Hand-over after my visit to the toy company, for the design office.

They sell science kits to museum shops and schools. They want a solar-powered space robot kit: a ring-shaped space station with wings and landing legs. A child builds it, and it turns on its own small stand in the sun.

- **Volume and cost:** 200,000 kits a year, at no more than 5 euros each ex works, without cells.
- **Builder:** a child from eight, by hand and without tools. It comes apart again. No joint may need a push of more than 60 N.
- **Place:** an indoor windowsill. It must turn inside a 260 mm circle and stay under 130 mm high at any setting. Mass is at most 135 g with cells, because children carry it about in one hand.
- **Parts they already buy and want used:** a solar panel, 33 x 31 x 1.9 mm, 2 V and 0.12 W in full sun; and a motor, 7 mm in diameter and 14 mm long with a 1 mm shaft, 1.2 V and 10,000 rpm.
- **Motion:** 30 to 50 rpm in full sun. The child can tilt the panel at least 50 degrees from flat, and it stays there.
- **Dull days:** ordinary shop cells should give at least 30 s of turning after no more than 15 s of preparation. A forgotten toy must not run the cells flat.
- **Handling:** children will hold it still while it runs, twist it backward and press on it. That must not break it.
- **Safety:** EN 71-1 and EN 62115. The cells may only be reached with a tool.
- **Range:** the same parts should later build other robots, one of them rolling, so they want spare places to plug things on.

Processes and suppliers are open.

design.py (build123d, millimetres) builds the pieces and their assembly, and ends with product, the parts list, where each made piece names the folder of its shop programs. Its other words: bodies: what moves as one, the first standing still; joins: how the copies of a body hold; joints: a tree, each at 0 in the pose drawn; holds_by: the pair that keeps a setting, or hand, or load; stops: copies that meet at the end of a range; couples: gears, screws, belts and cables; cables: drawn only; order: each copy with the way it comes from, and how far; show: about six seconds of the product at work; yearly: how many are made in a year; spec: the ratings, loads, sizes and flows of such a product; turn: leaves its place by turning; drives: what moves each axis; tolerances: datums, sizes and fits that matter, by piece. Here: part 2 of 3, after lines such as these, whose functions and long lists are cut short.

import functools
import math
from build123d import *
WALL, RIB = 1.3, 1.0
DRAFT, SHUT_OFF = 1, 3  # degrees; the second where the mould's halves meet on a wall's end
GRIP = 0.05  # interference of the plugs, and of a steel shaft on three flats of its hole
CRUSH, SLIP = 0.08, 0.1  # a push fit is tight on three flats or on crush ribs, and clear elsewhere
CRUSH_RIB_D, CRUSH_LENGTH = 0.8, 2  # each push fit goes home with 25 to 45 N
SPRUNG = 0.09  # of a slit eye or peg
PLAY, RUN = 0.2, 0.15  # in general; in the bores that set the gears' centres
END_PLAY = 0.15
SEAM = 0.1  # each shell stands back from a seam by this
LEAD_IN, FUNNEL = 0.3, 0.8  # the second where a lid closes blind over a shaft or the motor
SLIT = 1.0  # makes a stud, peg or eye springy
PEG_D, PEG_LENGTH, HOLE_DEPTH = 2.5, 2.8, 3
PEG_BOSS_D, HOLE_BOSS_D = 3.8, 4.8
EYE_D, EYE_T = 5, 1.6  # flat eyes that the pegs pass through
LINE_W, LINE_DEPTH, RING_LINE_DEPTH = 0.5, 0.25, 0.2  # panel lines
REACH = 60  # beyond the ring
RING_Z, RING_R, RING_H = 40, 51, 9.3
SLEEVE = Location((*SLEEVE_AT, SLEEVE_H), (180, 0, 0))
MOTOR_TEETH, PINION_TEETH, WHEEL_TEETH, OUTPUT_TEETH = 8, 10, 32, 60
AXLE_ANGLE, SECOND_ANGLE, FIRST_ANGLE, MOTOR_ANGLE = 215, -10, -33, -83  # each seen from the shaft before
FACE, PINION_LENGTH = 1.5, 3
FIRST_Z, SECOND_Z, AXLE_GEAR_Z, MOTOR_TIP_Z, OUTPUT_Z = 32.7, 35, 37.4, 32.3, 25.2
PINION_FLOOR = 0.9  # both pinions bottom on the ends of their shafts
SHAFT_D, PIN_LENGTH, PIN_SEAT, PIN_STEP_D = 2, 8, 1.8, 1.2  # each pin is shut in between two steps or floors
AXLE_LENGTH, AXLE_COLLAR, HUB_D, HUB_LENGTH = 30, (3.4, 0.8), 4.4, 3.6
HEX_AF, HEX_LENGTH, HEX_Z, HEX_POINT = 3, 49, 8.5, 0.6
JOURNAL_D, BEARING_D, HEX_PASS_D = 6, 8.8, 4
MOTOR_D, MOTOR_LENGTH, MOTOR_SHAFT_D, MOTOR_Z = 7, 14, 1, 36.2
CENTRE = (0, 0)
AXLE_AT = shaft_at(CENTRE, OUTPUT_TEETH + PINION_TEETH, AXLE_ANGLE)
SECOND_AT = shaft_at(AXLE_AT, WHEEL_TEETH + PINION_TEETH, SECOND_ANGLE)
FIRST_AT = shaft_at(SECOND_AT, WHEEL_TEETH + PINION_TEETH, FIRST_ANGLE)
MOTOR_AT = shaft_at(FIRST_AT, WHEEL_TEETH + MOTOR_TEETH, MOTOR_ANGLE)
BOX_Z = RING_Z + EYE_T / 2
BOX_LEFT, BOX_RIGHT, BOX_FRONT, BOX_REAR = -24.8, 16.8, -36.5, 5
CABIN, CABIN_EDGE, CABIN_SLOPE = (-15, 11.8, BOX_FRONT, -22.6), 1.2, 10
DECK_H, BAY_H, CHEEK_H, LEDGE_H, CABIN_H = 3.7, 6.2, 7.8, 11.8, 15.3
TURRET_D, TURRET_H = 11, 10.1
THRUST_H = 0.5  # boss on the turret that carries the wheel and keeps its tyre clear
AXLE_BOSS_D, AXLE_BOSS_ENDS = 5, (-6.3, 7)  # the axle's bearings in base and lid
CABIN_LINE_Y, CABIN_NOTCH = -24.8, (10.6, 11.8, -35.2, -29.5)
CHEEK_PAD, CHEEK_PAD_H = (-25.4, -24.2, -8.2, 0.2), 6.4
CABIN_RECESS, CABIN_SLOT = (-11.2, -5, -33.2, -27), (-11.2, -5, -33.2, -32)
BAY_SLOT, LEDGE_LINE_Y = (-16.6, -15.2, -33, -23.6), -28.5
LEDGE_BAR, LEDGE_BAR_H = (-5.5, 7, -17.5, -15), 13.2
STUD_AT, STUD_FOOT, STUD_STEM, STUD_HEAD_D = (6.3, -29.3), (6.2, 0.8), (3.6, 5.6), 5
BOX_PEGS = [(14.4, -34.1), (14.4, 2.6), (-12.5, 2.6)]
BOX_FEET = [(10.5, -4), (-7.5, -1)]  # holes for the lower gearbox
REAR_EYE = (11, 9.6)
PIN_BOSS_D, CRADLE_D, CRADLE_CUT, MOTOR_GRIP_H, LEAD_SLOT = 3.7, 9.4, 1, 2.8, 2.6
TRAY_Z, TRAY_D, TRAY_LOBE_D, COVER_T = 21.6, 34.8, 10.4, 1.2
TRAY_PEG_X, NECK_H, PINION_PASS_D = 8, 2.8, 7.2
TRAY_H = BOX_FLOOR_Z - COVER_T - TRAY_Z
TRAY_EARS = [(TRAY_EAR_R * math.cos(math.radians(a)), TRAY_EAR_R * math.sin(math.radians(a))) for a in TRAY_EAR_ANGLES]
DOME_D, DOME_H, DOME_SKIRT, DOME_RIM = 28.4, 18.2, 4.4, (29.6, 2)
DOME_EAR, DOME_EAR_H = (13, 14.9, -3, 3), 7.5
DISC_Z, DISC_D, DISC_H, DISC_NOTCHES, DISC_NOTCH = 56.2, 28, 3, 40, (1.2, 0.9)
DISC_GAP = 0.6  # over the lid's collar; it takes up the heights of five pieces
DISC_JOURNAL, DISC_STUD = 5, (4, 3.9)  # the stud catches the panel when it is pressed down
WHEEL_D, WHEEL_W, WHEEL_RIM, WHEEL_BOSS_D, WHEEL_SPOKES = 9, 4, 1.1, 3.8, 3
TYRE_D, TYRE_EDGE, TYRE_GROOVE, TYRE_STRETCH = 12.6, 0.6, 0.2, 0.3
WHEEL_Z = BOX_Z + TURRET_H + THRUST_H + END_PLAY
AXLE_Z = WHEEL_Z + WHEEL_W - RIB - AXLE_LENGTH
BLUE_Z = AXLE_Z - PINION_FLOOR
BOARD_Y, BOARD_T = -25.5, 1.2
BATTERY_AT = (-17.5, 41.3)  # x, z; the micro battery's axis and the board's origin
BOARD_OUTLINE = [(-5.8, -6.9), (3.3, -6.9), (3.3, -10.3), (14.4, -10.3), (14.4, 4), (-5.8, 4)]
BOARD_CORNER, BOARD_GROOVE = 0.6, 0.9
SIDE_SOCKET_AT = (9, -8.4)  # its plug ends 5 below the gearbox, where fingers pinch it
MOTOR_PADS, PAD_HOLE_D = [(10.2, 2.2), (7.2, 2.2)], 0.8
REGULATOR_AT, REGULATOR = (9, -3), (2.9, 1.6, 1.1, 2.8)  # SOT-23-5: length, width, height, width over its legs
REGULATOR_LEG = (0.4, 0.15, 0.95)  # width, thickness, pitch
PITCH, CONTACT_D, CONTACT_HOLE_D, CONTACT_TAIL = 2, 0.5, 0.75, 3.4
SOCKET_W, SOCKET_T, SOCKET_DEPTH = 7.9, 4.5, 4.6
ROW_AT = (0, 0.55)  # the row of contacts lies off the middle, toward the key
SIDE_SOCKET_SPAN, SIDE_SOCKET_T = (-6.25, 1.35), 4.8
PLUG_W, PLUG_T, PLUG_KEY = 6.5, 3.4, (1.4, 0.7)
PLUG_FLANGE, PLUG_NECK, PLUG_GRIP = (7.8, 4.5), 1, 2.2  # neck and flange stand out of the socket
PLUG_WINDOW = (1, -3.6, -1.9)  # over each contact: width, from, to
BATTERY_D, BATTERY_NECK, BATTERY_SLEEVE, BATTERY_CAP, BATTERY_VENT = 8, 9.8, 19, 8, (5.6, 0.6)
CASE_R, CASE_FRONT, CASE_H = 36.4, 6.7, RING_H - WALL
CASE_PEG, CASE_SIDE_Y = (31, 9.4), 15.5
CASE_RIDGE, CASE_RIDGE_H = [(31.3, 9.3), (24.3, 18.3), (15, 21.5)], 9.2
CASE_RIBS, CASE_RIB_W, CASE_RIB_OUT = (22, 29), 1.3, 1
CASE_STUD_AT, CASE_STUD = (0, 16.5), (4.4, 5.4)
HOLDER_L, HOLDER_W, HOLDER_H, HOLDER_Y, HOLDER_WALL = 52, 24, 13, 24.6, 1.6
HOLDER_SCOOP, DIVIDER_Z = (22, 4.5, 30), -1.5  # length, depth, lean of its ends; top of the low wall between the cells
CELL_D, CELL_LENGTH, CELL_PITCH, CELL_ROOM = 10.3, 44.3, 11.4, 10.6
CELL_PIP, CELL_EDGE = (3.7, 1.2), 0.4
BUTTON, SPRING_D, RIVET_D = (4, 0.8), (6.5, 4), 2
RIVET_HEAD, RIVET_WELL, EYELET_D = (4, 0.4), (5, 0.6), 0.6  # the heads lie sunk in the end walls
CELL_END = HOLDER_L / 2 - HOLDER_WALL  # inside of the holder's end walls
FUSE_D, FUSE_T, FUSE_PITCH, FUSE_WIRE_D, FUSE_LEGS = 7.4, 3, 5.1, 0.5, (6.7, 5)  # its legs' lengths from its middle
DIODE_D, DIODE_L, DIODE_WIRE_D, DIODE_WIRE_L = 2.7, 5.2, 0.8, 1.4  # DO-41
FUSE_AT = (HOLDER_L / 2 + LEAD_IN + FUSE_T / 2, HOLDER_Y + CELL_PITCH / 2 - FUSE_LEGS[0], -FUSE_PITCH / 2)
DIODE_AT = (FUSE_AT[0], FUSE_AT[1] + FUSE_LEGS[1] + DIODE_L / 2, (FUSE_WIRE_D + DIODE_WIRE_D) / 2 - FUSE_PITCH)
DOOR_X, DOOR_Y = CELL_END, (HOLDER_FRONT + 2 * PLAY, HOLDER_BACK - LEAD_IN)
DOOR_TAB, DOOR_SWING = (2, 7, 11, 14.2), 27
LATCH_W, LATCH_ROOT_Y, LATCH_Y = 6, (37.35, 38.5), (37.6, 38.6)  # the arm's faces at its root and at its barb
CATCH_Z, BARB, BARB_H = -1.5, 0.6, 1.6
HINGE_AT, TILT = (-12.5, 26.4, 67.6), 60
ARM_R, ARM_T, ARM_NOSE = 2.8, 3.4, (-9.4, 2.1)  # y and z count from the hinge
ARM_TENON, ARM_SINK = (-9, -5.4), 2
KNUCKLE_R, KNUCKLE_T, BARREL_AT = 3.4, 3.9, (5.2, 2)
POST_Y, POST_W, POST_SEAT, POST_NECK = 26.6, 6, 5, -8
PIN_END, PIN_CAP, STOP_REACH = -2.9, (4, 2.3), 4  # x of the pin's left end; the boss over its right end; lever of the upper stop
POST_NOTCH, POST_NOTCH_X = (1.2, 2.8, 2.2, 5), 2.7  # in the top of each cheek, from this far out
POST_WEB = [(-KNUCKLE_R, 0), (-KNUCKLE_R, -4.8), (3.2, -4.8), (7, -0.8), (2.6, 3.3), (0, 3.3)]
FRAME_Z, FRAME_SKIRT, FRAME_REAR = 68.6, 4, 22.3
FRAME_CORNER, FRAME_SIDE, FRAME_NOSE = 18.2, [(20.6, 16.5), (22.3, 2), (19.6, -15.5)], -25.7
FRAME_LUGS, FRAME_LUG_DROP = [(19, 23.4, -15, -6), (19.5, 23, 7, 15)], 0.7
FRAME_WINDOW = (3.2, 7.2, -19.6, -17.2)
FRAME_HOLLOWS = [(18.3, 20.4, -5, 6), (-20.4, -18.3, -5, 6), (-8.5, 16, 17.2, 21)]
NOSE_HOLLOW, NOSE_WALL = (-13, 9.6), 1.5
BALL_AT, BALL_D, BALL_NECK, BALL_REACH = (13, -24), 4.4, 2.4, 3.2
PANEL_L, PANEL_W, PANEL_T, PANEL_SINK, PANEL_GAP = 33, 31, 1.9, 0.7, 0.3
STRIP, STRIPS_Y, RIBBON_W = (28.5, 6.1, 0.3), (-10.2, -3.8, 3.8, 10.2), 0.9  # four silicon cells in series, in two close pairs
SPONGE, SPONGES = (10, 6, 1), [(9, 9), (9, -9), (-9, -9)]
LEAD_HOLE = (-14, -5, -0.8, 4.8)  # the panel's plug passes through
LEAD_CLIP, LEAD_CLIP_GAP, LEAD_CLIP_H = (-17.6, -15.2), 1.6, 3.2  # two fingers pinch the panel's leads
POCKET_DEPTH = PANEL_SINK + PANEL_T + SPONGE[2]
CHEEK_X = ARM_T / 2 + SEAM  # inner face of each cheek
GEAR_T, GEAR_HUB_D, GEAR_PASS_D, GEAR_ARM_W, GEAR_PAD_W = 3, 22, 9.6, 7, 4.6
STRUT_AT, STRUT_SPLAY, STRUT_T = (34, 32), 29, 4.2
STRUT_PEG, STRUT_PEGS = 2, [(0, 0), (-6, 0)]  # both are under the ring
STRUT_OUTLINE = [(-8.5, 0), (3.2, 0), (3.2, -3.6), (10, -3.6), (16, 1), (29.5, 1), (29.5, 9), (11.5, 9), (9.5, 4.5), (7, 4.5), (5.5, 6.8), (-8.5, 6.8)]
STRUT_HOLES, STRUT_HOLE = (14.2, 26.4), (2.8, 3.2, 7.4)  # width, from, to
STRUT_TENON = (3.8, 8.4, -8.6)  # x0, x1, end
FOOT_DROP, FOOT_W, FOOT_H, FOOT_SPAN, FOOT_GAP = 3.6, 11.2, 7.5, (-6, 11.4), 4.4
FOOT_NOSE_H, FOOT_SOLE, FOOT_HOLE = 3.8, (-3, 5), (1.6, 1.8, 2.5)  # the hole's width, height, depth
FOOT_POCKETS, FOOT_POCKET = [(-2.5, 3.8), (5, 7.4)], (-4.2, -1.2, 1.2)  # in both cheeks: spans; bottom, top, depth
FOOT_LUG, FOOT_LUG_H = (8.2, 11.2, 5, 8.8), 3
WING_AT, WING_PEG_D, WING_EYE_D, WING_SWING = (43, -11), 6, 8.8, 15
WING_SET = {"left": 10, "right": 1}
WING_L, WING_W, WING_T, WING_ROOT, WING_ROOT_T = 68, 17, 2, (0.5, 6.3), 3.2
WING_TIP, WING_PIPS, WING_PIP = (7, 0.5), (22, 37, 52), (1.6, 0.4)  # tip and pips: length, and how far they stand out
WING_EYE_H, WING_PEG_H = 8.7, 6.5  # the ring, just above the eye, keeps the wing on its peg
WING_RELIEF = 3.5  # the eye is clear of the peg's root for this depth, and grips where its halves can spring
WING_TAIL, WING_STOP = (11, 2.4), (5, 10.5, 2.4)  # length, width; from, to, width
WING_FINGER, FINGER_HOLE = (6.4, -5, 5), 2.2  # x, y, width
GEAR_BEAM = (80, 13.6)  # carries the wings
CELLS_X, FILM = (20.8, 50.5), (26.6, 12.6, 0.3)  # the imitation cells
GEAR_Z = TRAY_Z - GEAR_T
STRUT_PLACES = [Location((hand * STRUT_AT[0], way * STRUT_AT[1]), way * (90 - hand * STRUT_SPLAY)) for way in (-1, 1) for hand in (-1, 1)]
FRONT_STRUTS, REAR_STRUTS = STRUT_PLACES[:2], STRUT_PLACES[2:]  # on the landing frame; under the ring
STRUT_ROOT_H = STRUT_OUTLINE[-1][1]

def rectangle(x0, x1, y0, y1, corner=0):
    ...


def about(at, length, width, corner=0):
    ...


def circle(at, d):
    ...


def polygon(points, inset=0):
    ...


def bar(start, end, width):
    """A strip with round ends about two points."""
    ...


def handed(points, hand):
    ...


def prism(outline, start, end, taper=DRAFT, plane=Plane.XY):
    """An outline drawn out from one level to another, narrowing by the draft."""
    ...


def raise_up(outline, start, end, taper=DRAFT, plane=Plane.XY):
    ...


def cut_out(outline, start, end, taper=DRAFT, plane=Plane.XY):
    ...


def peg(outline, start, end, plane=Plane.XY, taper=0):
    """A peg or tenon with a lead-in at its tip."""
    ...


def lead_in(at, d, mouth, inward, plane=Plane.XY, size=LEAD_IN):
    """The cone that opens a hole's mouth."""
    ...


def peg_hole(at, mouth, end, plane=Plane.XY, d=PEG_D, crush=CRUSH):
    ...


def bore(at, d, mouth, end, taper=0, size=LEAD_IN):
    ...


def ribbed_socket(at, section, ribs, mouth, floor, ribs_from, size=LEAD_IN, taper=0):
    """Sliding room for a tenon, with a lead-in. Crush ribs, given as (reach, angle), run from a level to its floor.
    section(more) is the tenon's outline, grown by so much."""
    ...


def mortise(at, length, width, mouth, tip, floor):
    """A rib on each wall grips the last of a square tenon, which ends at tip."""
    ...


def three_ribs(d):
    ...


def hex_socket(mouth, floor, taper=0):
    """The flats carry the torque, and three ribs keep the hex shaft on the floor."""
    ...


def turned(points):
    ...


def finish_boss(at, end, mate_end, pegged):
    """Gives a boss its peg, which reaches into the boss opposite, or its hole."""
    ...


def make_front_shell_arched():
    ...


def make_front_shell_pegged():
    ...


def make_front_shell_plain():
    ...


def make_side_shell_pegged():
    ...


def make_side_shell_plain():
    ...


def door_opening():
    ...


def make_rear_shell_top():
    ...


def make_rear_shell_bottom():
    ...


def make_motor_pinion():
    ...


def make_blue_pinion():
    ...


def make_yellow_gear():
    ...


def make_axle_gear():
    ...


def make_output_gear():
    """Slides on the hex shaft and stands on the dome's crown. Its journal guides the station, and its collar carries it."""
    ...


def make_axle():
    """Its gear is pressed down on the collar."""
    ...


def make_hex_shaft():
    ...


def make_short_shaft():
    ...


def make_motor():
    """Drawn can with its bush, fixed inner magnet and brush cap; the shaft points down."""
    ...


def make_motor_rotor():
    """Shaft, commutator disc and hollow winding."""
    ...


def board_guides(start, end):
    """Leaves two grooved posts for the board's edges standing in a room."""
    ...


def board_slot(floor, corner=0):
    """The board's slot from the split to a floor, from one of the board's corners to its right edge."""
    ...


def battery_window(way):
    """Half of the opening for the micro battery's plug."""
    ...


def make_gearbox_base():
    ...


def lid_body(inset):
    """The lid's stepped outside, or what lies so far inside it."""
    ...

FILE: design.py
def make_gearbox_lid():
    """The axle finds its funnel first, then the three pegs guide the lid over the motor, the pins and the board."""
    motor_top, collar = MOTOR_Z + MOTOR_LENGTH + PLAY - BOX_Z, DISC_Z - DISC_GAP - BOX_Z
    mouth = motor_top - MOTOR_GRIP_H
    with BuildPart() as room:
        add(lid_body(WALL))
        for at in BOX_PEGS:
            cut_out(about(at, PEG_BOSS_D, PEG_BOSS_D), 0, CABIN_H, -DRAFT / 2)
        board_guides(0, CABIN_H)
        cut_out(about(MOTOR_AT, CRADLE_D + LEAD_IN, CRADLE_D + LEAD_IN, RIB), mouth, CABIN_H, -DRAFT / 2)
        add(ribbed_socket(MOTOR_AT, lambda more: circle(CENTRE, MOTOR_D + more), three_ribs(MOTOR_D), mouth, motor_top, mouth + FUNNEL, FUNNEL))
        raise_up(circle(MOTOR_AT, MOTOR_D - WALL), motor_top, CABIN_H - WALL)
        raise_up(rectangle(MOTOR_AT[0] - MOTOR_D, MOTOR_AT[0], MOTOR_AT[1] - LEAD_SLOT, MOTOR_AT[1]), 0, CABIN_H - WALL)
        for at in (FIRST_AT, SECOND_AT):
            cut_out(circle(at, HUB_D - LEAD_IN), 0, LEDGE_H, -DRAFT / 2)
        cut_out(circle(AXLE_AT, AXLE_BOSS_D), AXLE_BOSS_ENDS[1], TURRET_H, -DRAFT)
        cut_out(rectangle(*CABIN_RECESS), CABIN_H - WALL - LEAD_IN, CABIN_H, -45)
    with BuildPart() as lid:
        add(lid_body(0))
        raise_up(rectangle(*CHEEK_PAD), 0, CHEEK_PAD_H, 2 * DRAFT)
        raise_up(circle(AXLE_AT, HUB_D), TURRET_H, TURRET_H + THRUST_H)
        add(room.part, mode=Mode.SUBTRACT)
        for at in BOX_PEGS:
            peg(circle(at, PEG_D), 0, -PEG_LENGTH)
        for at, z in ((FIRST_AT, FIRST_Z), (SECOND_AT, SECOND_Z)):
            end = z + FACE + PINION_LENGTH + END_PLAY - BOX_Z
            raise_up(circle(at, HUB_D - LEAD_IN), 0, end, DRAFT / 2)
            bore(at, SHAFT_D + SLIP, end, end + PIN_SEAT, DRAFT / 2)
            cut_out(circle(at, PIN_STEP_D), end + PIN_SEAT, end + 2 * PIN_SEAT)
        board_slot(BATTERY_AT[1] + BOARD_OUTLINE[-1][1] + PLAY - BOX_Z)
        add(battery_window(1), mode=Mode.SUBTRACT)
        bore(AXLE_AT, SHAFT_D + RUN, AXLE_BOSS_ENDS[1], TURRET_H + THRUST_H, size=FUNNEL)
        raise_up(circle(CENTRE, BEARING_D), LEDGE_H, collar)
        cut_out(circle(CENTRE, JOURNAL_D + PLAY), LEDGE_H - WALL, collar, -DRAFT / 2)
        add(lead_in(CENTRE, JOURNAL_D + PLAY, collar, 0), mode=Mode.SUBTRACT)
        raise_up(rectangle(*LEDGE_BAR), LEDGE_H, LEDGE_BAR_H, 5 * DRAFT)
        cut_out(rectangle(*CABIN_RECESS), CABIN_H, CABIN_H - LEAD_IN, 0)
        cut_out(rectangle(*CABIN_SLOT), CABIN_H, CABIN_H - WALL - LEAD_IN, 0)
        cut_out(rectangle(*BAY_SLOT), BAY_H, BAY_H - WALL, 0)
        cut_out(rectangle(CABIN[1], BOX_RIGHT, LEDGE_LINE_Y, LEDGE_LINE_Y + LINE_W), LEDGE_H, LEDGE_H - LINE_DEPTH, 0)
        cut_out(rectangle(-LINE_W / 2, LINE_W / 2, CABIN[2], CABIN[3]), CABIN_H, CABIN_H - LINE_DEPTH, 0)
        cut_out(about(((CABIN[0] + CABIN[1]) / 2, CABIN_LINE_Y), CABIN[1] - CABIN[0], LINE_W), CABIN_H, CABIN_H - LINE_DEPTH, 0)
        cut_out(rectangle(*CABIN_NOTCH), CABIN_H, CABIN_H - RIB, 0)
        for x in (0, CABIN[1] + LINE_W):
            cut_out(about((x, BOX_FRONT), LINE_W, 4 * LINE_DEPTH), BAY_H, CABIN_H, 0)
        add(snap_stud())
    return lid.part


def snap_stud():
    """The split stud on the cabin, which takes a limb in the kit's other forms."""
    with BuildPart() as stud:
        raise_up(circle(STUD_AT, STUD_FOOT[0]), CABIN_H, CABIN_H + STUD_FOOT[1])
        raise_up(circle(STUD_AT, STUD_STEM[0]), CABIN_H, CABIN_H + STUD_STEM[1], 0)
        with Locations((*STUD_AT, CABIN_H + STUD_STEM[1])):
            Sphere(STUD_HEAD_D / 2)
        split(bisect_by=Plane.XY.offset(CABIN_H + STUD_STEM[1] + STUD_HEAD_D / 3), keep=Keep.BOTTOM)
        cut_out(about(STUD_AT, SLIT, STUD_FOOT[0]), CABIN_H + 2 * STUD_FOOT[1], CABIN_H + 2 * STUD_STEM[1], 0)
    return stud.part


# ---- Lower gearbox

def tray_outline(inset=0):
    with BuildSketch() as outline:
        Circle(TRAY_D / 2 - inset)
        add(circle(AXLE_AT, TRAY_LOBE_D - 2 * inset))
        if not inset:
            with Locations(*TRAY_EARS):
                Circle(EYE_D / 2)
    return outline.sketch


def make_lower_tray():
    with BuildPart() as tray:
        raise_up(tray_outline(), TRAY_H, 0)
        cut_out(tray_outline(WALL), TRAY_H, WALL)
        raise_up(circle(CENTRE, BEARING_D), WALL, NECK_H)
        raise_up(circle(CENTRE, BEARING_D), 0, -GEAR_T)
        bore(CENTRE, JOURNAL_D + RUN, NECK_H, -GEAR_T)
        for at in TRAY_EARS:
            peg_hole(at, TRAY_H, TRAY_H - HOLE_DEPTH)
        for hand in (1, -1):
            peg(circle((hand * TRAY_PEG_X, 0), PEG_D), 0, -PEG_LENGTH)
    return tray.part


def make_lower_lid():
    with BuildPart() as lid:
        raise_up(tray_outline(), 0, COVER_T)
        for at, d in ((CENTRE, HEX_PASS_D), (AXLE_AT, PINION_PASS_D)):
            cut_out(circle(at, d), 0, COVER_T, 0)
        for at in TRAY_EARS:
            peg(circle(at, PEG_D), 0, -PEG_LENGTH)
        for at in BOX_FEET:
            peg(circle(at, PEG_D), COVER_T, COVER_T + PEG_LENGTH)
    return lid.part


# ---- Dome, top disc and wheel

def dome_body(inset):
    r, crown = DOME_D / 2 - inset, DOME_H - inset
    lean = DOME_SKIRT * math.tan(math.radians(2 * DRAFT))
    with BuildPart() as body:
        with BuildSketch(Plane.XZ):
            with BuildLine():
                flat = (BEARING_D / 3, crown)
                Polyline(flat, (0, crown), (0, 0), (r + lean, 0), (r, DOME_SKIRT))
                TangentArc((r, DOME_SKIRT), flat, tangent=(-lean, DOME_SKIRT))
            make_face()
        revolve(axis=Axis.Z)
    return body.part


def make_dome():
    with BuildPart() as room:
        add(dome_body(WALL))
        cut_out(circle(CENTRE, JOURNAL_D), HEX_Z - WALL, DOME_H, -DRAFT)
    with BuildPart() as dome:
        add(dome_body(0))
        raise_up(circle(CENTRE, DOME_RIM[0]), 0, DOME_RIM[1], 2 * DRAFT)
        for hand in (1, -1):
            raise_up(rectangle(hand * DOME_EAR[0], hand * DOME_EAR[1], *DOME_EAR[2:]), 0, DOME_EAR_H, 2 * DRAFT)
        add(room.part, mode=Mode.SUBTRACT)
        add(hex_socket(DOME_H, HEX_Z), mode=Mode.SUBTRACT)
    return dome.part


def make_top_disc():
    with BuildSketch() as rim:
        Circle(DISC_D / 2)
        with PolarLocations(DISC_D / 2, DISC_NOTCHES):
            Rectangle(*DISC_NOTCH, mode=Mode.SUBTRACT)
    with BuildPart() as disc:
        extrude(rim.sketch, amount=DISC_H)
        cut_out(circle(CENTRE, DISC_D - DISC_NOTCH[0] - 2 * WALL) - circle(CENTRE, BEARING_D - RIB), 0, DISC_H - WALL)
        peg(circle(CENTRE, JOURNAL_D), 0, -DISC_JOURNAL)
        raise_up(circle(CENTRE, DISC_STUD[0]), DISC_H, DISC_H + DISC_STUD[1])
        add(hex_socket(-DISC_JOURNAL, HEX_Z + HEX_LENGTH - DISC_Z, DRAFT / 2), mode=Mode.SUBTRACT)
    return disc.part


def make_wheel_hub():
    with BuildSketch() as pockets:
        Circle(WHEEL_D / 2 - WHEEL_RIM)
        Circle(WHEEL_BOSS_D / 2, mode=Mode.SUBTRACT)
        with PolarLocations(WHEEL_D / 4, WHEEL_SPOKES):
            Rectangle(WHEEL_D / 2, RIB, mode=Mode.SUBTRACT)
    with BuildPart() as hub:
        raise_up(circle(CENTRE, WHEEL_D), 0, WHEEL_W, DRAFT / 2)
        chamfer(hub.edges().sort_by(Axis.Z)[-1], LEAD_IN)
        cut_out(pockets.sketch, WHEEL_W, FACE, 0)
        cut_out(circle(CENTRE, WHEEL_D - 2 * WHEEL_RIM) - circle(CENTRE, WHEEL_BOSS_D), 0, FACE - RIB, 0)
        peg_hole(CENTRE, 0, WHEEL_W - RIB, d=SHAFT_D, crush=GRIP)
    return hub.part


def make_tyre():
    r, inside, mid = TYRE_D / 2, (WHEEL_D - TYRE_STRETCH) / 2, WHEEL_W / 2
    with BuildPart() as tyre:
        with BuildSketch(Plane.XZ) as section:
            add(polygon([(inside, 0), (r, 0), (r, mid - LEAD_IN), (r - TYRE_GROOVE, mid), (r, mid + LEAD_IN), (r, WHEEL_W), (inside, WHEEL_W)]))
            fillet([v for v in section.vertices().group_by(Axis.X)[-1] if abs(v.Y - mid) > RIB], TYRE_EDGE)
        revolve(axis=Axis.Z)
    return tyre.part


# ---- Board, connectors and micro battery

def ways(at):
    return [(at[0] + k * PITCH, at[1]) for k in (-1, 0, 1)]


def make_board():
    with BuildPart() as board:
        with BuildSketch() as outline:
            add(polygon(BOARD_OUTLINE))
            fillet(outline.vertices(), BOARD_CORNER)
            with Locations(*ways(ROW_AT), *ways(SIDE_SOCKET_AT)):
                Circle(CONTACT_HOLE_D / 2, mode=Mode.SUBTRACT)
            with Locations(*MOTOR_PADS):
                Circle(PAD_HOLE_D / 2, mode=Mode.SUBTRACT)
        extrude(amount=BOARD_T, dir=(0, 0, 1))
    return board.part


def make_regulator():
    """Three legs on one side and two on the other, soldered flat to the board."""
    (length, width, height, span), (leg_w, leg_t, pitch) = REGULATOR, REGULATOR_LEG
    with BuildPart() as regulator:
        extrude(about(CENTRE, length, width), amount=height)
        for x in (-pitch, 0, pitch):
            raise_up(rectangle(x - leg_w / 2, x + leg_w / 2, -span / 2, span / 2 if x else 0), 0, leg_t, 0)
    return regulator.part


def plug_outline(under=0):
    """The plug's section, with the key that lets it in one way only."""
    key = (PLUG_KEY[0] - under) / 2
    return about(CENTRE, PLUG_W - under, PLUG_T - under) + rectangle(-key, key, 0, (PLUG_T + PLUG_KEY[1] - under) / 2)


def socket_mouth(plane):
    """Hollows a header behind a plane, and stands its three pins in it."""
    cut_out(plug_outline(GRIP), 0, -SOCKET_DEPTH, 0, plane)
    for at in ways(ROW_AT):
        raise_up(circle(at, CONTACT_D), -SOCKET_DEPTH, -RIB, 0, plane)


def socket_tails(row):
    for at in ways(row):
        raise_up(circle(at, CONTACT_D), 0, -CONTACT_TAIL, 0)


def make_panel_socket():
    with BuildPart() as socket:
        extrude(rectangle(-SOCKET_W / 2, SOCKET_W / 2, *SIDE_SOCKET_SPAN), amount=SIDE_SOCKET_T)
        socket_mouth(Plane((0, SIDE_SOCKET_SPAN[0], SIDE_SOCKET_T / 2), x_dir=(1, 0, 0), z_dir=(0, -1, 0)))
        socket_tails(CENTRE)
    return socket.part


def make_plug():
    """A housing with three shrouded socket contacts; plus is the way on -x."""
    width, start, end = PLUG_WINDOW
    with BuildPart() as plug:
        raise_up(about(CENTRE, *PLUG_FLANGE), PLUG_NECK, PLUG_GRIP, 0)
        raise_up(plug_outline(), PLUG_NECK, -SOCKET_DEPTH, 0)
        for at in ways(ROW_AT):
            cut_out(circle(at, CONTACT_D), -SOCKET_DEPTH, -RIB / 2, 0)
            cut_out(about((at[0], -PLUG_T / 2), width, 2 * LINE_W), start, end, 0)
    return plug.part


def make_battery_socket():
    """The same housing on solder tails, so that the micro battery fits the board and the charging plug alike."""
    with BuildPart() as socket:
        with Locations(Location((0, 0, PLUG_GRIP), (0, 180, 0))):
            add(make_plug())
        socket_tails(ROW_AT)
    return socket.part


def make_micro_battery_plug():
    """A header with three pins, and the shrunk sleeve that ties it to the can."""
    with BuildPart() as body:
        extrude(about(CENTRE, SOCKET_W, SOCKET_T, LEAD_IN), amount=BATTERY_NECK)
        socket_mouth(Plane.XY.rotated((0, 180, 0)))
        end = BATTERY_NECK + BATTERY_SLEEVE
        add(turned([(0, BATTERY_NECK), (SOCKET_T / 2, BATTERY_NECK), (BATTERY_D / 2, BATTERY_NECK + SOCKET_T), (BATTERY_D / 2, end),
                    (BATTERY_D / 2 - LEAD_IN, end), (BATTERY_D / 2 - LEAD_IN, end - BATTERY_CAP), (0, end - BATTERY_CAP)]))
    return body.part


def make_micro_battery():
    """The can, with the three-armed vent pressed into its end."""
    with BuildPart() as can:
        raise_up(circle(CENTRE, BATTERY_D + PLAY), 0, BATTERY_CAP, 0)
        fillet(can.edges().sort_by(Axis.Z)[-1], BATTERY_VENT[1])
        raise_up(circle(CENTRE, BATTERY_D - 2 * LEAD_IN), 0, -BATTERY_CAP, 0)
        floor = BATTERY_CAP - BATTERY_VENT[1]
        cut_out(circle(CENTRE, BATTERY_VENT[0]), BATTERY_CAP, floor, 0)
        with PolarLocations(0, 3, start_angle=30):
            cut_out(rectangle(0, BATTERY_VENT[0] / 2 - LEAD_IN, -LINE_W / 2, LINE_W / 2), floor, floor - LINE_DEPTH, 0)
    return can.part


# ---- Battery module

def case_body(inset):
    """The round-backed case; it is open at the back, where the ring's rear closes it."""
    with BuildSketch() as plan:
        Circle(CASE_R + 2 * inset)
        add(rectangle(-REACH, REACH, CASE_FRONT + inset, REACH), mode=Mode.INTERSECT)
    return prism(plan.sketch, 0, CASE_H - inset, SHUT_OFF)


def case_eye_gap(hand):
    return prism(about((hand * REAR_EYE[0], REAR_EYE[1] - WALL), EYE_D + 2 * PLAY, EYE_D + 4 * WALL), 0, EYE_T / 2, 0)


def case_half():
    """The halves close over the gearbox's rear eyes: pegs on the right, holes on the left."""
    with BuildPart() as room:
        add(case_body(WALL))
        for hand in (1, -1):
            for x, y in (REAR_EYE, CASE_PEG):
                cut_out(rectangle(hand * x - HOLE_BOSS_D / 2, hand * x + HOLE_BOSS_D / 2, CASE_FRONT, y + HOLE_BOSS_D / 2), 0, CASE_H, -DRAFT / 2)
            side = HOLDER_L / 2 + PLAY
            cut_out(rectangle(hand * side, hand * (side + WALL), CASE_FRONT, CASE_SIDE_Y), 0, CASE_H, -DRAFT / 2)
    with BuildPart() as case:
        add(case_body(0))
        add(room.part, mode=Mode.SUBTRACT)
        for hand in (1, -1):
            for x in CASE_RIBS:
                raise_up(about((hand * x, CASE_FRONT), CASE_RIB_W, 2 * CASE_RIB_OUT), 0, CASE_H - WALL)
            add(case_eye_gap(hand), mode=Mode.SUBTRACT)
            finish_boss((hand * REAR_EYE[0], REAR_EYE[1]), EYE_T / 2, EYE_T / 2, hand > 0)
            finish_boss((hand * CASE_PEG[0], CASE_PEG[1]), 0, 0, hand > 0)
    return case.part


def make_battery_case():
    """The upper half, with the panel post's socket and a split stud for the kit's other forms."""
    post_at, (stud_d, stud_h) = (HINGE_AT[0] - KNUCKLE_T / 2, POST_Y), CASE_STUD
    with BuildSketch() as ridge:
        with BuildLine():
            for hand in (1, -1):
                ThreePointArc(*handed(CASE_RIDGE, hand))
            Line(CASE_RIDGE[-1], handed(CASE_RIDGE, -1)[-1])
            Line(CASE_RIDGE[0], handed(CASE_RIDGE, -1)[0])
        make_face()
    with BuildPart() as case:
        add(case_half())
        raise_up(ridge.sketch - ridge.sketch.moved(Pos(0, -FACE)), CASE_H, CASE_RIDGE_H, 0)
        raise_up(about(post_at, KNUCKLE_T + 2 * WALL, POST_W + 2 * WALL), CASE_H, CASE_H + POST_SEAT)
        add(mortise(post_at, KNUCKLE_T, POST_W, CASE_H + POST_SEAT, CASE_H, CASE_H), mode=Mode.SUBTRACT)
        peg(circle(CASE_STUD_AT, stud_d), CASE_H, CASE_H + stud_h, taper=DRAFT)
        cut_out(about(CASE_STUD_AT, SLIT, 2 * stud_d), CASE_H + RIB, CASE_H + stud_h, -DRAFT)
    return case.part


def make_battery_case_bottom():
    """The lower half. The holder lies on the ledges beside the door's opening."""
    with BuildPart() as case:
        add(case_half())
        add(door_opening(), mode=Mode.SUBTRACT)
    return case.part


def make_battery_door():
    """Two tabs hook over the case's floor, and a barb over the catch of the lower rear shell."""
    inside, hook, (front, back) = CASE_H - WALL, CATCH_Z - SEAM, LATCH_Y
    barb = back + SEAM + BARB
    arm = [(LATCH_ROOT_Y[0], inside), (front, hook), (front, hook - BARB_H), (back - SEAM, hook - BARB_H), (barb, hook - LEAD_IN), (barb, hook), (back, hook), (LATCH_ROOT_Y[1], inside)]
    with BuildPart() as latch:
        raise_up(polygon(arm), -LATCH_W, LATCH_W, 0, Plane.YZ)
        add(prism(rectangle(-LATCH_W / 2, LATCH_W / 2, 0, REACH), inside, hook - BARB_H, DRAFT / 2), mode=Mode.INTERSECT)
    with BuildPart() as door:
        raise_up(rectangle(-DOOR_X, DOOR_X, *DOOR_Y, LINE_W) + rectangle(-LATCH_W / 2, LATCH_W / 2, HOLDER_Y, LATCH_ROOT_Y[1]), inside, CASE_H)
        add(latch.part)
        for hand in (1, -1):
            raise_up(rectangle(hand * DOOR_TAB[0], hand * DOOR_TAB[1], *DOOR_TAB[2:]), inside, inside - WALL, 10 * DRAFT)
    return door.part


def make_cell_holder():
    with BuildPart() as holder:
        Box(HOLDER_L, HOLDER_W, HOLDER_H)
        fillet(holder.edges().filter_by(Axis.X).group_by(Axis.Z)[0], HOLDER_WALL)
        for way in (1, -1):
            y = way * CELL_PITCH / 2
            cut_out(bar((y, 0), (y, HOLDER_H), CELL_ROOM), -CELL_END, CELL_END, 0, Plane.YZ)
            cut_out(circle((y, 0), RIVET_D), -HOLDER_L, HOLDER_L, 0, Plane.YZ)
            for end in (HOLDER_L / 2, -HOLDER_L / 2):
                cut_out(circle((y, 0), RIVET_WELL[0]), end, end - math.copysign(RIVET_WELL[1], end), 0, Plane.YZ)
        cut_out(about(CENTRE, HOLDER_SCOOP[0], 2 * HOLDER_W), HOLDER_H / 2, HOLDER_H / 2 - HOLDER_SCOOP[1], HOLDER_SCOOP[2])
        cut_out(about(CENTRE, 2 * CELL_END, CELL_PITCH), DIVIDER_Z, HOLDER_H, 0)
    return holder.part


def contact(sprung):
    """A button, or a conical spring as it sits, standing on z = 0."""
    if sprung:
        height, (foot, tip) = 2 * CELL_END - CELL_LENGTH - BUTTON[1], SPRING_D
        return turned([(0, 0), (foot / 2, 0), (tip / 2, height), (tip / 2 - LEAD_IN, height), (foot / 2 - 2 * LEAD_IN, LEAD_IN), (0, LEAD_IN)])
    return prism(circle(CENTRE, BUTTON[0]), 0, BUTTON[1], 0)


def terminal(sprung):
    """A contact on its hollow rivet."""
    grip = HOLDER_WALL - RIVET_WELL[1]
    with BuildPart() as rivet:
        add(contact(sprung))
        raise_up(circle(CENTRE, RIVET_D), 0, -grip, 0)
        raise_up(circle(CENTRE, RIVET_HEAD[0]), -grip, -grip - RIVET_HEAD[1], 0)
        cut_out(circle(CENTRE, EYELET_D), 0, -HOLDER_WALL, 0)
    return rivet.part


def make_plus_terminal():
    return terminal(False)


def make_minus_terminal():
    return terminal(True)


def make_cell_link():
    with BuildPart() as link:
        extrude(bar((-CELL_PITCH / 2, 0), (CELL_PITCH / 2, 0), RIVET_D), amount=LEAD_IN)
        for way in (1, -1):
            with Locations((way * CELL_PITCH / 2, 0)):
                add(terminal(way < 0))
    return link.part


def make_cell():
    with BuildPart() as cell:
        extrude(circle(CENTRE, CELL_D), amount=CELL_LENGTH - CELL_PIP[1])
        chamfer(cell.edges().filter_by(GeomType.CIRCLE), CELL_EDGE)
        extrude(circle(CENTRE, CELL_PIP[0]), amount=CELL_LENGTH)
    return cell.part


def make_fuse():
    """A disc about x. Its upper leg is bent into the plus terminal, and the diode laps the lower one."""
    long, short = FUSE_LEGS
    with BuildPart() as fuse:
        raise_up(circle(CENTRE, FUSE_D), -FUSE_T / 2, FUSE_T / 2, 0, Plane.YZ)
        fillet(fuse.edges().filter_by(GeomType.CIRCLE), RIB)
        raise_up(circle((0, -FUSE_PITCH / 2), FUSE_WIRE_D), 0, -short, 0, Plane.XZ)
        with BuildLine(Plane.XY.offset(FUSE_PITCH / 2)) as leg:
            FilletPolyline(CENTRE, (0, long), (CELL_END + PLAY - FUSE_AT[0], long), radius=RIB)
        sweep(Plane.XZ * circle((0, FUSE_PITCH / 2), FUSE_WIRE_D), leg.line)
    return fuse.part


def make_diode():
    with BuildPart() as diode:
        Cylinder(DIODE_D / 2, DIODE_L)
        chamfer(diode.edges().filter_by(GeomType.CIRCLE), LEAD_IN)
        Cylinder(DIODE_WIRE_D / 2, DIODE_L + 2 * DIODE_WIRE_L)
    return diode.part


# ---- Solar module; post and arm are drawn about the hinge, their thickness along x

def post_head(hand):
    """Half of the fork: a cheek, and a spacer with the two faces that stop the arm."""
    with BuildSketch() as cheek:
        add(polygon(POST_WEB))
        with Locations(CENTRE, BARREL_AT):
            Circle(KNUCKLE_R)
    with BuildSketch() as spacer:
        add(cheek.sketch)
        lip = [Vector(-STOP_REACH, ARM_R + rise).rotate(Axis.Z, -TILT) for rise in (0, RIB)]
        add(polygon([CENTRE, BARREL_AT, (BARREL_AT[0], BARREL_AT[1] + KNUCKLE_R), *[(at.X, at.Y) for at in lip[::-1]]]))
        Circle(ARM_R + PLAY, mode=Mode.SUBTRACT)
        for angle in (0, -TILT):
            with Locations(Rot(0, 0, angle)):
                add(rectangle(-3 * ARM_R, 0, -ARM_R, ARM_R), mode=Mode.SUBTRACT)
    with BuildPart() as head:
        raise_up(cheek.sketch, hand * CHEEK_X, hand * KNUCKLE_T, plane=Plane.YZ)
        raise_up(spacer.face(), hand * CHEEK_X, 0, 0, Plane.YZ)
        cut_out(rectangle(*POST_NOTCH), hand * KNUCKLE_T, hand * POST_NOTCH_X, plane=Plane.YZ)
    return head.part


def make_panel_post():
    foot, y = RING_Z + CASE_H - HINGE_AT[2], POST_Y - HINGE_AT[1]
    stem = [(y - POST_W / 2, foot + POST_SEAT), (y + POST_W / 2, foot + POST_SEAT), POST_WEB[2], POST_WEB[1], (y - POST_W / 2, POST_NECK)]
    with BuildPart() as post:
        add(post_head(-1))
        for end in (0, -KNUCKLE_T):
            raise_up(polygon(stem) + rectangle(y - POST_W / 2, y + POST_W / 2, POST_NECK, -KNUCKLE_R), -CHEEK_X, end, DRAFT * bool(end), Plane.YZ)
        peg(about((-KNUCKLE_T / 2, y), KNUCKLE_T, POST_W), foot + POST_SEAT + LEAD_IN, foot)
        peg_hole(BARREL_AT, 0, -KNUCKLE_T, Plane.YZ)
        peg_hole(CENTRE, -CHEEK_X, PIN_END, Plane.YZ, SHAFT_D)
        cut_out(circle(CENTRE, PIN_STEP_D), PIN_END, -KNUCKLE_T, 0, Plane.YZ)
    return post.part


def make_post_cheek():
    with BuildPart() as cheek:
        add(post_head(1))
        peg(circle(BARREL_AT, PEG_D), 0, -PEG_LENGTH, Plane.YZ)
        raise_up(circle(CENTRE, PIN_CAP[0]), KNUCKLE_T, KNUCKLE_T + PIN_CAP[1], plane=Plane.YZ)
        peg_hole(CENTRE, CHEEK_X, PIN_END + PIN_LENGTH + PLAY, Plane.YZ, SHAFT_D, GRIP)
    return cheek.part


def make_panel_arm():
    """The tongue between the post's cheeks. Its slit eye is a friction spring on the pin; its nose hooks into the frame."""
    back, top = FRAME_REAR + SEAM - HINGE_AT[1], FRAME_Z - HINGE_AT[2]
    sunk = top - ARM_SINK + SEAM
    with BuildSketch() as outline:
        Circle(ARM_R)
        add(polygon([(0, -ARM_R), (back, -ARM_R), (back, sunk), (ARM_TENON[1] - RIB, sunk), (ARM_TENON[1] - RIB, top), (ARM_NOSE[0], top),
                     ARM_NOSE, (back, ARM_R), (0, ARM_R)]))
    with BuildPart() as arm:
        for way in (1, -1):
            raise_up(outline.sketch, 0, way * ARM_T / 2, DRAFT / 2, Plane.YZ)
        peg(rectangle(-ARM_T / 2, ARM_T / 2, *ARM_TENON), top + LEAD_IN, -ARM_R)
        cut_out(circle(CENTRE, SHAFT_D - SPRUNG) + rectangle(0, 2 * ARM_R, -SLIT / 2, SLIT / 2), -ARM_T, ARM_T, 0, Plane.YZ)
    return arm.part


def frame_plan():
    with BuildSketch() as plan:
        with BuildLine():
            for hand in (1, -1):
                ThreePointArc(*handed(FRAME_SIDE, hand))
            ThreePointArc(FRAME_SIDE[-1], (0, FRAME_NOSE), handed(FRAME_SIDE, -1)[-1])
            Polyline(FRAME_SIDE[0], (FRAME_CORNER, FRAME_REAR), (-FRAME_CORNER, FRAME_REAR), handed(FRAME_SIDE, -1)[0])
        make_face()
    return plan.sketch


def frame_hollows():
    with BuildSketch() as nose:
        add(frame_plan().moved(Pos(0, NOSE_WALL)))
        add(rectangle(*NOSE_HOLLOW, -REACH, FRAME_WINDOW[3]), mode=Mode.INTERSECT)
    return [prism(hollow, -FRAME_SKIRT, -WALL) for hollow in (nose.sketch, *[rectangle(*box) for box in FRAME_HOLLOWS])]

def make_panel_frame():
    pocket = (PANEL_L + 2 * PANEL_GAP, PANEL_W + 2 * PANEL_GAP)
    tenon_at = (HINGE_AT[0], HINGE_AT[1] + sum(ARM_TENON) / 2)
    with BuildPart() as frame:
        raise_up(frame_plan(), -FRAME_SKIRT, 0)
        for hand in (1, -1):
            for x0, x1, y0, y1 in FRAME_LUGS:
                raise_up(rectangle(hand * x0, hand * x1, y0, y1, RIB), -FRAME_SKIRT, -FRAME_LUG_DROP, 3 * DRAFT)
        raise_up(about(CENTRE, pocket[0] + 2 * WALL, pocket[1] + 2 * WALL), -FRAME_SKIRT, -POCKET_DEPTH - WALL)
        cut_out(about(CENTRE, *pocket), 0, -POCKET_DEPTH)
        for hand in (1, -1):
            cut_out(rectangle(hand * FRAME_WINDOW[0], hand * FRAME_WINDOW[1], FRAME_WINDOW[2], -PANEL_W / 2), 0, -WALL, 0)
        cut_out(rectangle(*LEAD_HOLE, RIB), -POCKET_DEPTH, -POCKET_DEPTH - WALL, 0)
        add(mortise(tenon_at, ARM_T, ARM_TENON[1] - ARM_TENON[0], 0, -FRAME_SKIRT, -FRAME_SKIRT), mode=Mode.SUBTRACT)
        cut_out(rectangle(tenon_at[0] - (ARM_T + PLAY) / 2, tenon_at[0] + (ARM_T + PLAY) / 2, tenon_at[1] + CRUSH_RIB_D, REACH), -ARM_SINK, 0, -DRAFT)
        for way in (1, -1):
            inner = sum(LEAD_HOLE[2:]) / 2 + way * LEAD_CLIP_GAP / 2
            raise_up(rectangle(*LEAD_CLIP, inner, inner + way * WALL), -POCKET_DEPTH - WALL, -POCKET_DEPTH - WALL - LEAD_CLIP_H, DRAFT / 2)
        inward = Vector(BALL_AT) - Vector(BALL_AT).normalized() * BALL_REACH
        raise_up(bar(inward, BALL_AT, BALL_NECK), -FRAME_SKIRT, BALL_NECK / 2 - FRAME_SKIRT)
        with Locations((*BALL_AT, -FRAME_SKIRT)):
            Sphere(BALL_D / 2)
        add(frame_hollows(), mode=Mode.SUBTRACT)
    return frame.part


def make_solar_panel():
    with BuildPart() as backing:
        extrude(about(CENTRE, PANEL_L, PANEL_W), amount=PANEL_T)
        chamfer(backing.edges().group_by(Axis.Z)[-1], LEAD_IN)
    return backing.part


def make_solar_cell():
    with BuildPart() as strip:
        extrude(about(CENTRE, *STRIP[:2]), amount=STRIP[2])
    return strip.part


def make_cell_ribbon():
    with BuildPart() as ribbon:
        extrude(rectangle(-STRIP[0] / 2 - RIBBON_W, -STRIP[0] / 2, -STRIP[1] / 2, STRIP[1] / 2), amount=STRIP[2])
    return ribbon.part


def make_sponge_pad():
    with BuildPart() as pad:
        extrude(about(CENTRE, *SPONGE[:2], LINE_W), amount=SPONGE[2])
    return pad.part


# ---- Landing gear and wings

def make_landing_frame():
    x, y = WING_AT
    with BuildSketch() as plan:
        Circle(GEAR_HUB_D / 2)
        add(about((0, y), *GEAR_BEAM, RIB))
        for place in FRONT_STRUTS:
            outer, inner = [(place * Pos(at)).position for at in STRUT_PEGS]
            add(bar(CENTRE, inner, GEAR_ARM_W))
            add(bar(inner, outer, GEAR_PAD_W))
        for hand in (1, -1):
            add(circle((hand * x, y), WING_EYE_D + 2 * RIB))
            with Locations(Location((hand * x, y), math.degrees(math.atan2(WING_FINGER[1], hand * WING_FINGER[0])))):
                add(rectangle(-WING_EYE_D / 2, math.hypot(*WING_FINGER[:2]), -WING_FINGER[2] / 2, WING_FINGER[2] / 2))
                with Locations((math.hypot(*WING_FINGER[:2]) - FINGER_HOLE, 0)):
                    Rectangle(FINGER_HOLE, FINGER_HOLE, mode=Mode.SUBTRACT)
        Circle(GEAR_PASS_D / 2, mode=Mode.SUBTRACT)
    with BuildPart() as frame:
        raise_up(plan.sketch, GEAR_T, 0)
        with Locations(*FRONT_STRUTS):
            for at in STRUT_PEGS:
                peg(about(at, STRUT_PEG, STRUT_PEG), GEAR_T, GEAR_T + PEG_LENGTH)
        for hand in (1, -1):
            peg_hole((hand * TRAY_PEG_X, 0), GEAR_T, 0)
            peg(circle((hand * x, y), WING_PEG_D), GEAR_T, GEAR_T + WING_PEG_H, taper=DRAFT / 2)
            cut_out(about((hand * x, y), WING_PEG_D, SLIT), GEAR_T, GEAR_T + WING_PEG_H, -DRAFT / 2)  # its halves spring against the wing's eye
            for way in (1, -1):  # the wing's tail swings between two stops
                near, far, width = WING_STOP
                with Locations(Location((hand * x, y), 90 + hand * 90 + way * WING_SWING)):
                    raise_up(rectangle(near, far, way * WING_TAIL[1] / 2, way * (WING_TAIL[1] / 2 + width)), GEAR_T, GEAR_T + WING_ROOT_T, DRAFT / 2)
    return frame.part


def strut_sockets():
    """The socket in the tip, and the upright holes, which take square pegs from either end between two crush ribs."""
    tip, side = max(x for x, _ in STRUT_OUTLINE), STRUT_PEG - CRUSH
    ribs = [(STRUT_PEG / 2, 90), (STRUT_PEG / 2, 270)]
    return [prism(rectangle(-side / 2, side / 2, STRUT_HOLE[1] + RIB, STRUT_HOLE[2]), STRUT_HOLES[-1] + STRUT_HOLE[0] / 2, tip, 0, Plane.YZ),
            *[ribbed_socket(at, lambda more: about(CENTRE, STRUT_PEG + more, STRUT_PEG + more), ribs, STRUT_ROOT_H, 0, STRUT_ROOT_H - LEAD_IN) for at in STRUT_PEGS]]


def make_strut():
    with BuildSketch() as outline:
        add(polygon(STRUT_OUTLINE))
        for x in STRUT_HOLES:
            add(rectangle(x - STRUT_HOLE[0] / 2, x + STRUT_HOLE[0] / 2, *STRUT_HOLE[1:]), mode=Mode.SUBTRACT)
    with BuildPart() as strut:
        for way in (1, -1):
            raise_up(outline.sketch, 0, way * STRUT_T / 2, plane=Plane.XZ)
        peg(rectangle(*STRUT_TENON[:2], -STRUT_T / 2, STRUT_T / 2), LEAD_IN - FOOT_DROP, STRUT_TENON[2])
        for socket in strut_sockets():
            add(socket, mode=Mode.SUBTRACT)
    return strut.part


def foot_sockets():
    width, height, depth = FOOT_HOLE
    return [prism(about((way * (FOOT_W + FOOT_GAP) / 4, -FOOT_NOSE_H / 2), width, height), FOOT_SPAN[1] - depth, FOOT_SPAN[1], 0, Plane.YZ) for way in (1, -1)]


def foot_mortise():
    x0, x1, end = STRUT_TENON
    return mortise(((x0 + x1) / 2, 0), x1 - x0, STRUT_T, 0, end + FOOT_DROP, -FOOT_H)


def foot_pockets(way):
    bottom, top, depth = FOOT_POCKET
    return [prism(rectangle(*span, bottom, top), way * FOOT_W / 2, way * (FOOT_W / 2 - depth), plane=Plane.XZ) for span in FOOT_POCKETS]


def make_foot():
    """Two cheeks with a keel, bridged round the strut's tenon."""
    heel, nose = FOOT_SPAN
    keel = [(heel, 0), (heel, -FOOT_NOSE_H), (FOOT_SOLE[0], -FOOT_H), (FOOT_SOLE[1], -FOOT_H), (nose, -FOOT_NOSE_H), (nose, 0)]
    with BuildPart() as foot:
        raise_up(rectangle(heel, nose, -FOOT_W / 2, FOOT_W / 2), 0, -FOOT_H)
        add(prism(polygon(keel), -FOOT_W, FOOT_W, 0, Plane.XZ), mode=Mode.INTERSECT)
        add(foot_mortise(), mode=Mode.SUBTRACT)
        cut_out(rectangle(heel + WALL, STRUT_TENON[0] - WALL, -FOOT_GAP / 2, FOOT_GAP / 2), -FOOT_H, -WALL)
        cut_out(rectangle(STRUT_TENON[1] + WALL, 2 * nose, -FOOT_GAP / 2, FOOT_GAP / 2), 0, -FOOT_H, -DRAFT)
        raise_up(rectangle(*FOOT_LUG), 0, -FOOT_LUG_H)
        add([*foot_sockets(), *foot_pockets(1), *foot_pockets(-1)], mode=Mode.SUBTRACT)
    return foot.part


def make_wing():
    """Its eye is at one corner, so the same wing lies ahead of the right peg and behind the left one."""
    mid = -WING_W / 2
    with BuildSketch() as plan:
        add(rectangle(WING_ROOT[1], WING_L, -WING_W, 0))
        add(rectangle(WING_L - WING_TIP[0], WING_L, -WING_W - WING_TIP[1], WING_TIP[1], RIB))
        for x in WING_PIPS:
            add(about((x, mid), WING_PIP[0], WING_W + 2 * WING_PIP[1]))
    with BuildPart() as wing:
        raise_up(plan.sketch, 0, WING_T)
        raise_up(rectangle(-WING_TAIL[0], 0, -WING_TAIL[1] / 2, WING_TAIL[1] / 2), 0, WING_ROOT_T - LEAD_IN, DRAFT / 2)
        raise_up(rectangle(WING_ROOT[0], WING_ROOT[1] + LEAD_IN, -WING_W - WING_TIP[1], WING_TIP[1], WING_T), 0, WING_ROOT_T, 2 * DRAFT)
        raise_up(circle(CENTRE, WING_EYE_D), 0, WING_EYE_H)
        cut_out(circle(CENTRE, WING_PEG_D - SPRUNG), 0, WING_EYE_H - WALL, DRAFT / 2)
        cut_out(circle(CENTRE, WING_PEG_D + PLAY), 0, WING_RELIEF, DRAFT / 2)
        for x in CELLS_X:
            cut_out(about((x, mid), FILM[0] + RIB, FILM[1] + RIB), WING_T, WING_T - LINE_W, 0)
    return wing.part


def make_wing_cell():
    with BuildPart() as film:
        extrude(about(CENTRE, *FILM[:2], LINE_W), amount=FILM[2])
    return film.part


# ---- Places

def meshed(turn, count, angle, mate_count):
    """How far a gear is turned that meshes with one turned by so much, seen from it at that angle."""
    return angle + 180 + 180 / mate_count - (turn - angle) * count / mate_count


AXLE_TURN = meshed(0, OUTPUT_TEETH, AXLE_ANGLE, PINION_TEETH)
SECOND_TURN = meshed(AXLE_TURN, WHEEL_TEETH, SECOND_ANGLE, PINION_TEETH)
FIRST_TURN = meshed(SECOND_TURN, WHEEL_TEETH, FIRST_ANGLE, PINION_TEETH)
MOTOR_TURN = meshed(FIRST_TURN, WHEEL_TEETH, MOTOR_ANGLE, MOTOR_TEETH)
ABOVE, BELOW = Location((0, 0, RING_Z)), Location((0, 0, RING_Z), (0, 180, 0))
BOARD = Location((BATTERY_AT[0], BOARD_Y, BATTERY_AT[1]), (90, 0, 0))
BATTERY = BOARD * Pos(0, 0, BOARD_T + PLUG_GRIP)
PANEL_SOCKET = BOARD * Pos(*SIDE_SOCKET_AT, BOARD_T)
PANEL_PLUG = PANEL_SOCKET * Location((0, SIDE_SOCKET_SPAN[0], SIDE_SOCKET_T / 2), (90, 0, 0))
HOLDER = Location((0, HOLDER_Y, RING_Z), (180, 0, 0))  # open downward
HOLDER_PLUG = BELOW * SLEEVE
PANEL_Z = FRAME_Z - PANEL_SINK - PANEL_T
WINGS = [Location((hand * WING_AT[0], WING_AT[1], TRAY_Z), 90 - hand * 90 + WING_SET[side]) for hand, side in ((-1, "left"), (1, "right"))]

if __name__ == "__main__":
    front_plain, side_pegged, side_plain = make_front_shell_plain(), make_side_shell_pegged(), make_side_shell_plain()
    yellow_gear, short_shaft, cell, plug, cell_ribbon = make_yellow_gear(), make_short_shaft(), make_cell(), make_plug(), make_cell_ribbon()
    strut, foot, wing, wing_cell, sponge_pad, solar_cell = make_strut(), make_foot(), make_wing(), make_wing_cell(), make_sponge_pad(), make_solar_cell()
    assembly = Compound(children=[
        Location((0, 0, 0)) * make_dome(),  # Dome-1
        Location((0, 0, HEX_Z)) * make_hex_shaft(),  # Hex shaft-1
        Location((0, 0, OUTPUT_Z)) * make_output_gear(),  # Output gear-1
        Location((0, 0, DISC_Z)) * make_top_disc(),  # Top disc-1
        Location((0, 0, BOX_Z)) * make_gearbox_base(),  # Gearbox base-1
        Location((0, 0, BOX_Z)) * make_gearbox_lid(),  # Gearbox lid-1
        Location((0, 0, TRAY_Z)) * make_lower_tray(),  # Lower gearbox tray-1
        Location((0, 0, TRAY_Z + TRAY_H)) * make_lower_lid(),  # Lower gearbox lid-1
        Location((*MOTOR_AT, MOTOR_Z)) * make_motor(),  # Motor-1
        Location((*MOTOR_AT, MOTOR_Z)) * make_motor_rotor(),  # Motor rotor-1
        Location((*MOTOR_AT, MOTOR_TIP_Z - PINION_FLOOR), MOTOR_TURN) * make_motor_pinion(),  # Motor pinion-1
        Location((*FIRST_AT, FIRST_Z), FIRST_TURN) * yellow_gear,  # Yellow gear-1
        Location((*SECOND_AT, SECOND_Z), SECOND_TURN) * yellow_gear,  # Yellow gear-2
        Location((*FIRST_AT, FIRST_Z - END_PLAY - PIN_SEAT)) * short_shaft,  # Short shaft-1
        Location((*SECOND_AT, SECOND_Z - END_PLAY - PIN_SEAT)) * short_shaft,  # Short shaft-2
        Location(HINGE_AT) * Location((PIN_END, 0, 0), (0, 90, 0)) * short_shaft,  # Short shaft-3
        Location((*AXLE_AT, AXLE_Z)) * make_axle(),  # Axle-1
        Location((*AXLE_AT, AXLE_GEAR_Z), AXLE_TURN) * make_axle_gear(),  # Axle gear-1
        Location((*AXLE_AT, BLUE_Z), AXLE_TURN) * make_blue_pinion(),  # Blue pinion-1
        Location((*AXLE_AT, WHEEL_Z)) * make_wheel_hub(),  # Wheel hub-1
        Location((*AXLE_AT, WHEEL_Z)) * make_tyre(),  # Tyre-1
        BOARD * make_board(),  # Motor board-1
        BOARD * Pos(0, 0, BOARD_T) * make_battery_socket(),  # Battery socket-1
        PANEL_SOCKET * make_panel_socket(),  # Panel socket-1
        BOARD * Pos(*REGULATOR_AT, BOARD_T) * make_regulator(),  # Regulator-1
        PANEL_PLUG * plug,  # Plug-1
        HOLDER_PLUG * plug,  # Plug-2
        BATTERY * make_micro_battery_plug(),  # Micro battery plug-1
        BATTERY * Pos(0, 0, BATTERY_NECK + BATTERY_SLEEVE) * make_micro_battery(),  # Micro battery-1
        ABOVE * make_battery_case(),  # Battery case-1
        BELOW * make_battery_case_bottom(),  # Battery case bottom-1
        BELOW * make_battery_door(),  # Battery door-1
        ABOVE * Pos(FUSE_AT) * make_fuse(),  # Resettable fuse-1
        ABOVE * Location(DIODE_AT, (90, 0, 0)) * make_diode(),  # Charging diode-1
        HOLDER * make_cell_holder(),  # Cell holder-1
        HOLDER * Location((CELL_END, -CELL_PITCH / 2, 0), (0, -90, 0)) * make_plus_terminal(),  # Plus terminal-1
        HOLDER * Location((CELL_END, CELL_PITCH / 2, 0), (0, -90, 0)) * make_minus_terminal(),  # Minus terminal-1
        HOLDER * Location(Plane.YZ.offset(-CELL_END)) * make_cell_link(),  # Cell link-1
        *[HOLDER * Location((way * (CELL_END - BUTTON[1] - CELL_LENGTH), -way * CELL_PITCH / 2, 0), (0, way * 90, 0)) * cell for way in (1, -1)],  # Cell
        ABOVE * make_front_shell_arched(),  # Front shell arched-1
        BELOW * make_front_shell_pegged(),  # Front shell pegged-1
        *[place * front_plain for place in (ABOVE, BELOW)],  # Front shell plain
        *[place * side_pegged for place in (ABOVE, BELOW)],  # Side shell pegged
        *[place * side_plain for place in (ABOVE, BELOW)],  # Side shell plain
        ABOVE * make_rear_shell_top(),  # Rear shell top-1
        BELOW * make_rear_shell_bottom(),  # Rear shell bottom-1
        Location(HINGE_AT) * make_panel_post(),  # Panel post-1
        Location(HINGE_AT) * make_post_cheek(),  # Post cheek-1
        Location(HINGE_AT) * make_panel_arm(),  # Panel arm-1
        Location((0, 0, FRAME_Z)) * make_panel_frame(),  # Panel frame-1
        *[Location((*at, FRAME_Z - POCKET_DEPTH)) * sponge_pad for at in SPONGES],  # Sponge pad
        Location((0, 0, PANEL_Z)) * make_solar_panel(),  # Solar panel-1
        *[Location((0, y, PANEL_Z + PANEL_T)) * solar_cell for y in STRIPS_Y],  # Solar cell
        *[Location((0, y, PANEL_Z + PANEL_T)) * cell_ribbon for y in STRIPS_Y],  # Cell ribbon
        Location((0, 0, GEAR_Z)) * make_landing_frame(),  # Landing frame-1
        *[Pos(0, 0, TRAY_Z) * place * strut for place in STRUT_PLACES],  # Strut
        *[Pos(0, 0, TRAY_Z - FOOT_DROP) * place * foot for place in STRUT_PLACES],  # Foot
        *[place * wing for place in WINGS],  # Wing
        *[place * Pos(x, -WING_W / 2, WING_T - LINE_W) * wing_cell for place in WINGS for x in CELLS_X],  # Wing cell
    ])


YELLOW, GREY = "#f7c600 plastic", "#403d3a plastic"
MOTOR_NAME = "coreless brushed DC motor 7 x 14, 1.2 V, 10000 rpm"
PANEL_NAME = "solar panel 33 x 31, four cells, 2 V 60 mA"  # 695 mm2 of silicon at 17%
BATTERY_NAME = "supercapacitor 2 F 3 V on a 3-way JST PH header"
HOLDER_NAME = "battery holder 2 x AAA with spring contacts"
MICRO_BATTERY = ["Micro battery plug-1", "Micro battery-1"]
CELL_HOLDER = ["Cell holder-1", "Plus terminal-1", "Minus terminal-1", "Cell link-1"]
SOLAR_PANEL = ["Solar panel-1", *[f"{name}-{k + 1}" for name in ("Solar cell", "Cell ribbon") for k in range(len(STRIPS_Y))]]
UP, DOWN, FRONT, REAR, LEFT, RIGHT = [0, 0, 1], [0, 0, -1], [0, -1, 0], [0, 1, 0], [-1, 0, 0], [1, 0, 0]
RATIO = WHEEL_TEETH / MOTOR_TEETH * (WHEEL_TEETH / PINION_TEETH) ** 2 * OUTPUT_TEETH / PINION_TEETH
MOTOR_RPM, MOTOR_RATED, MOTOR_STALL = 10000, 0.00006, 0.0002
MOTOR_VOLTS, RAIL_VOLTS = 1.2, 1.3  # the rail is what a nickel cell gives, which such motors are made for
EFFICIENCY, BEST_EFFICIENCY = 0.38, 0.6  # of the dry train, which the drive counts on; run in, which the parts must bear


def made(folder, finish, material="ABS"):
    return {"folder": folder, "material": material, "finish": finish}


def bought(name, finish, material, grams):
    return {"bought": name, "finish": finish, "material": material, "grams": grams}


def copies(name, count):
    return [f"{name}-{k + 1}" for k in range(count)]


def joined(first, *others, how="press"):
    return [[first, other, how] for other in others]
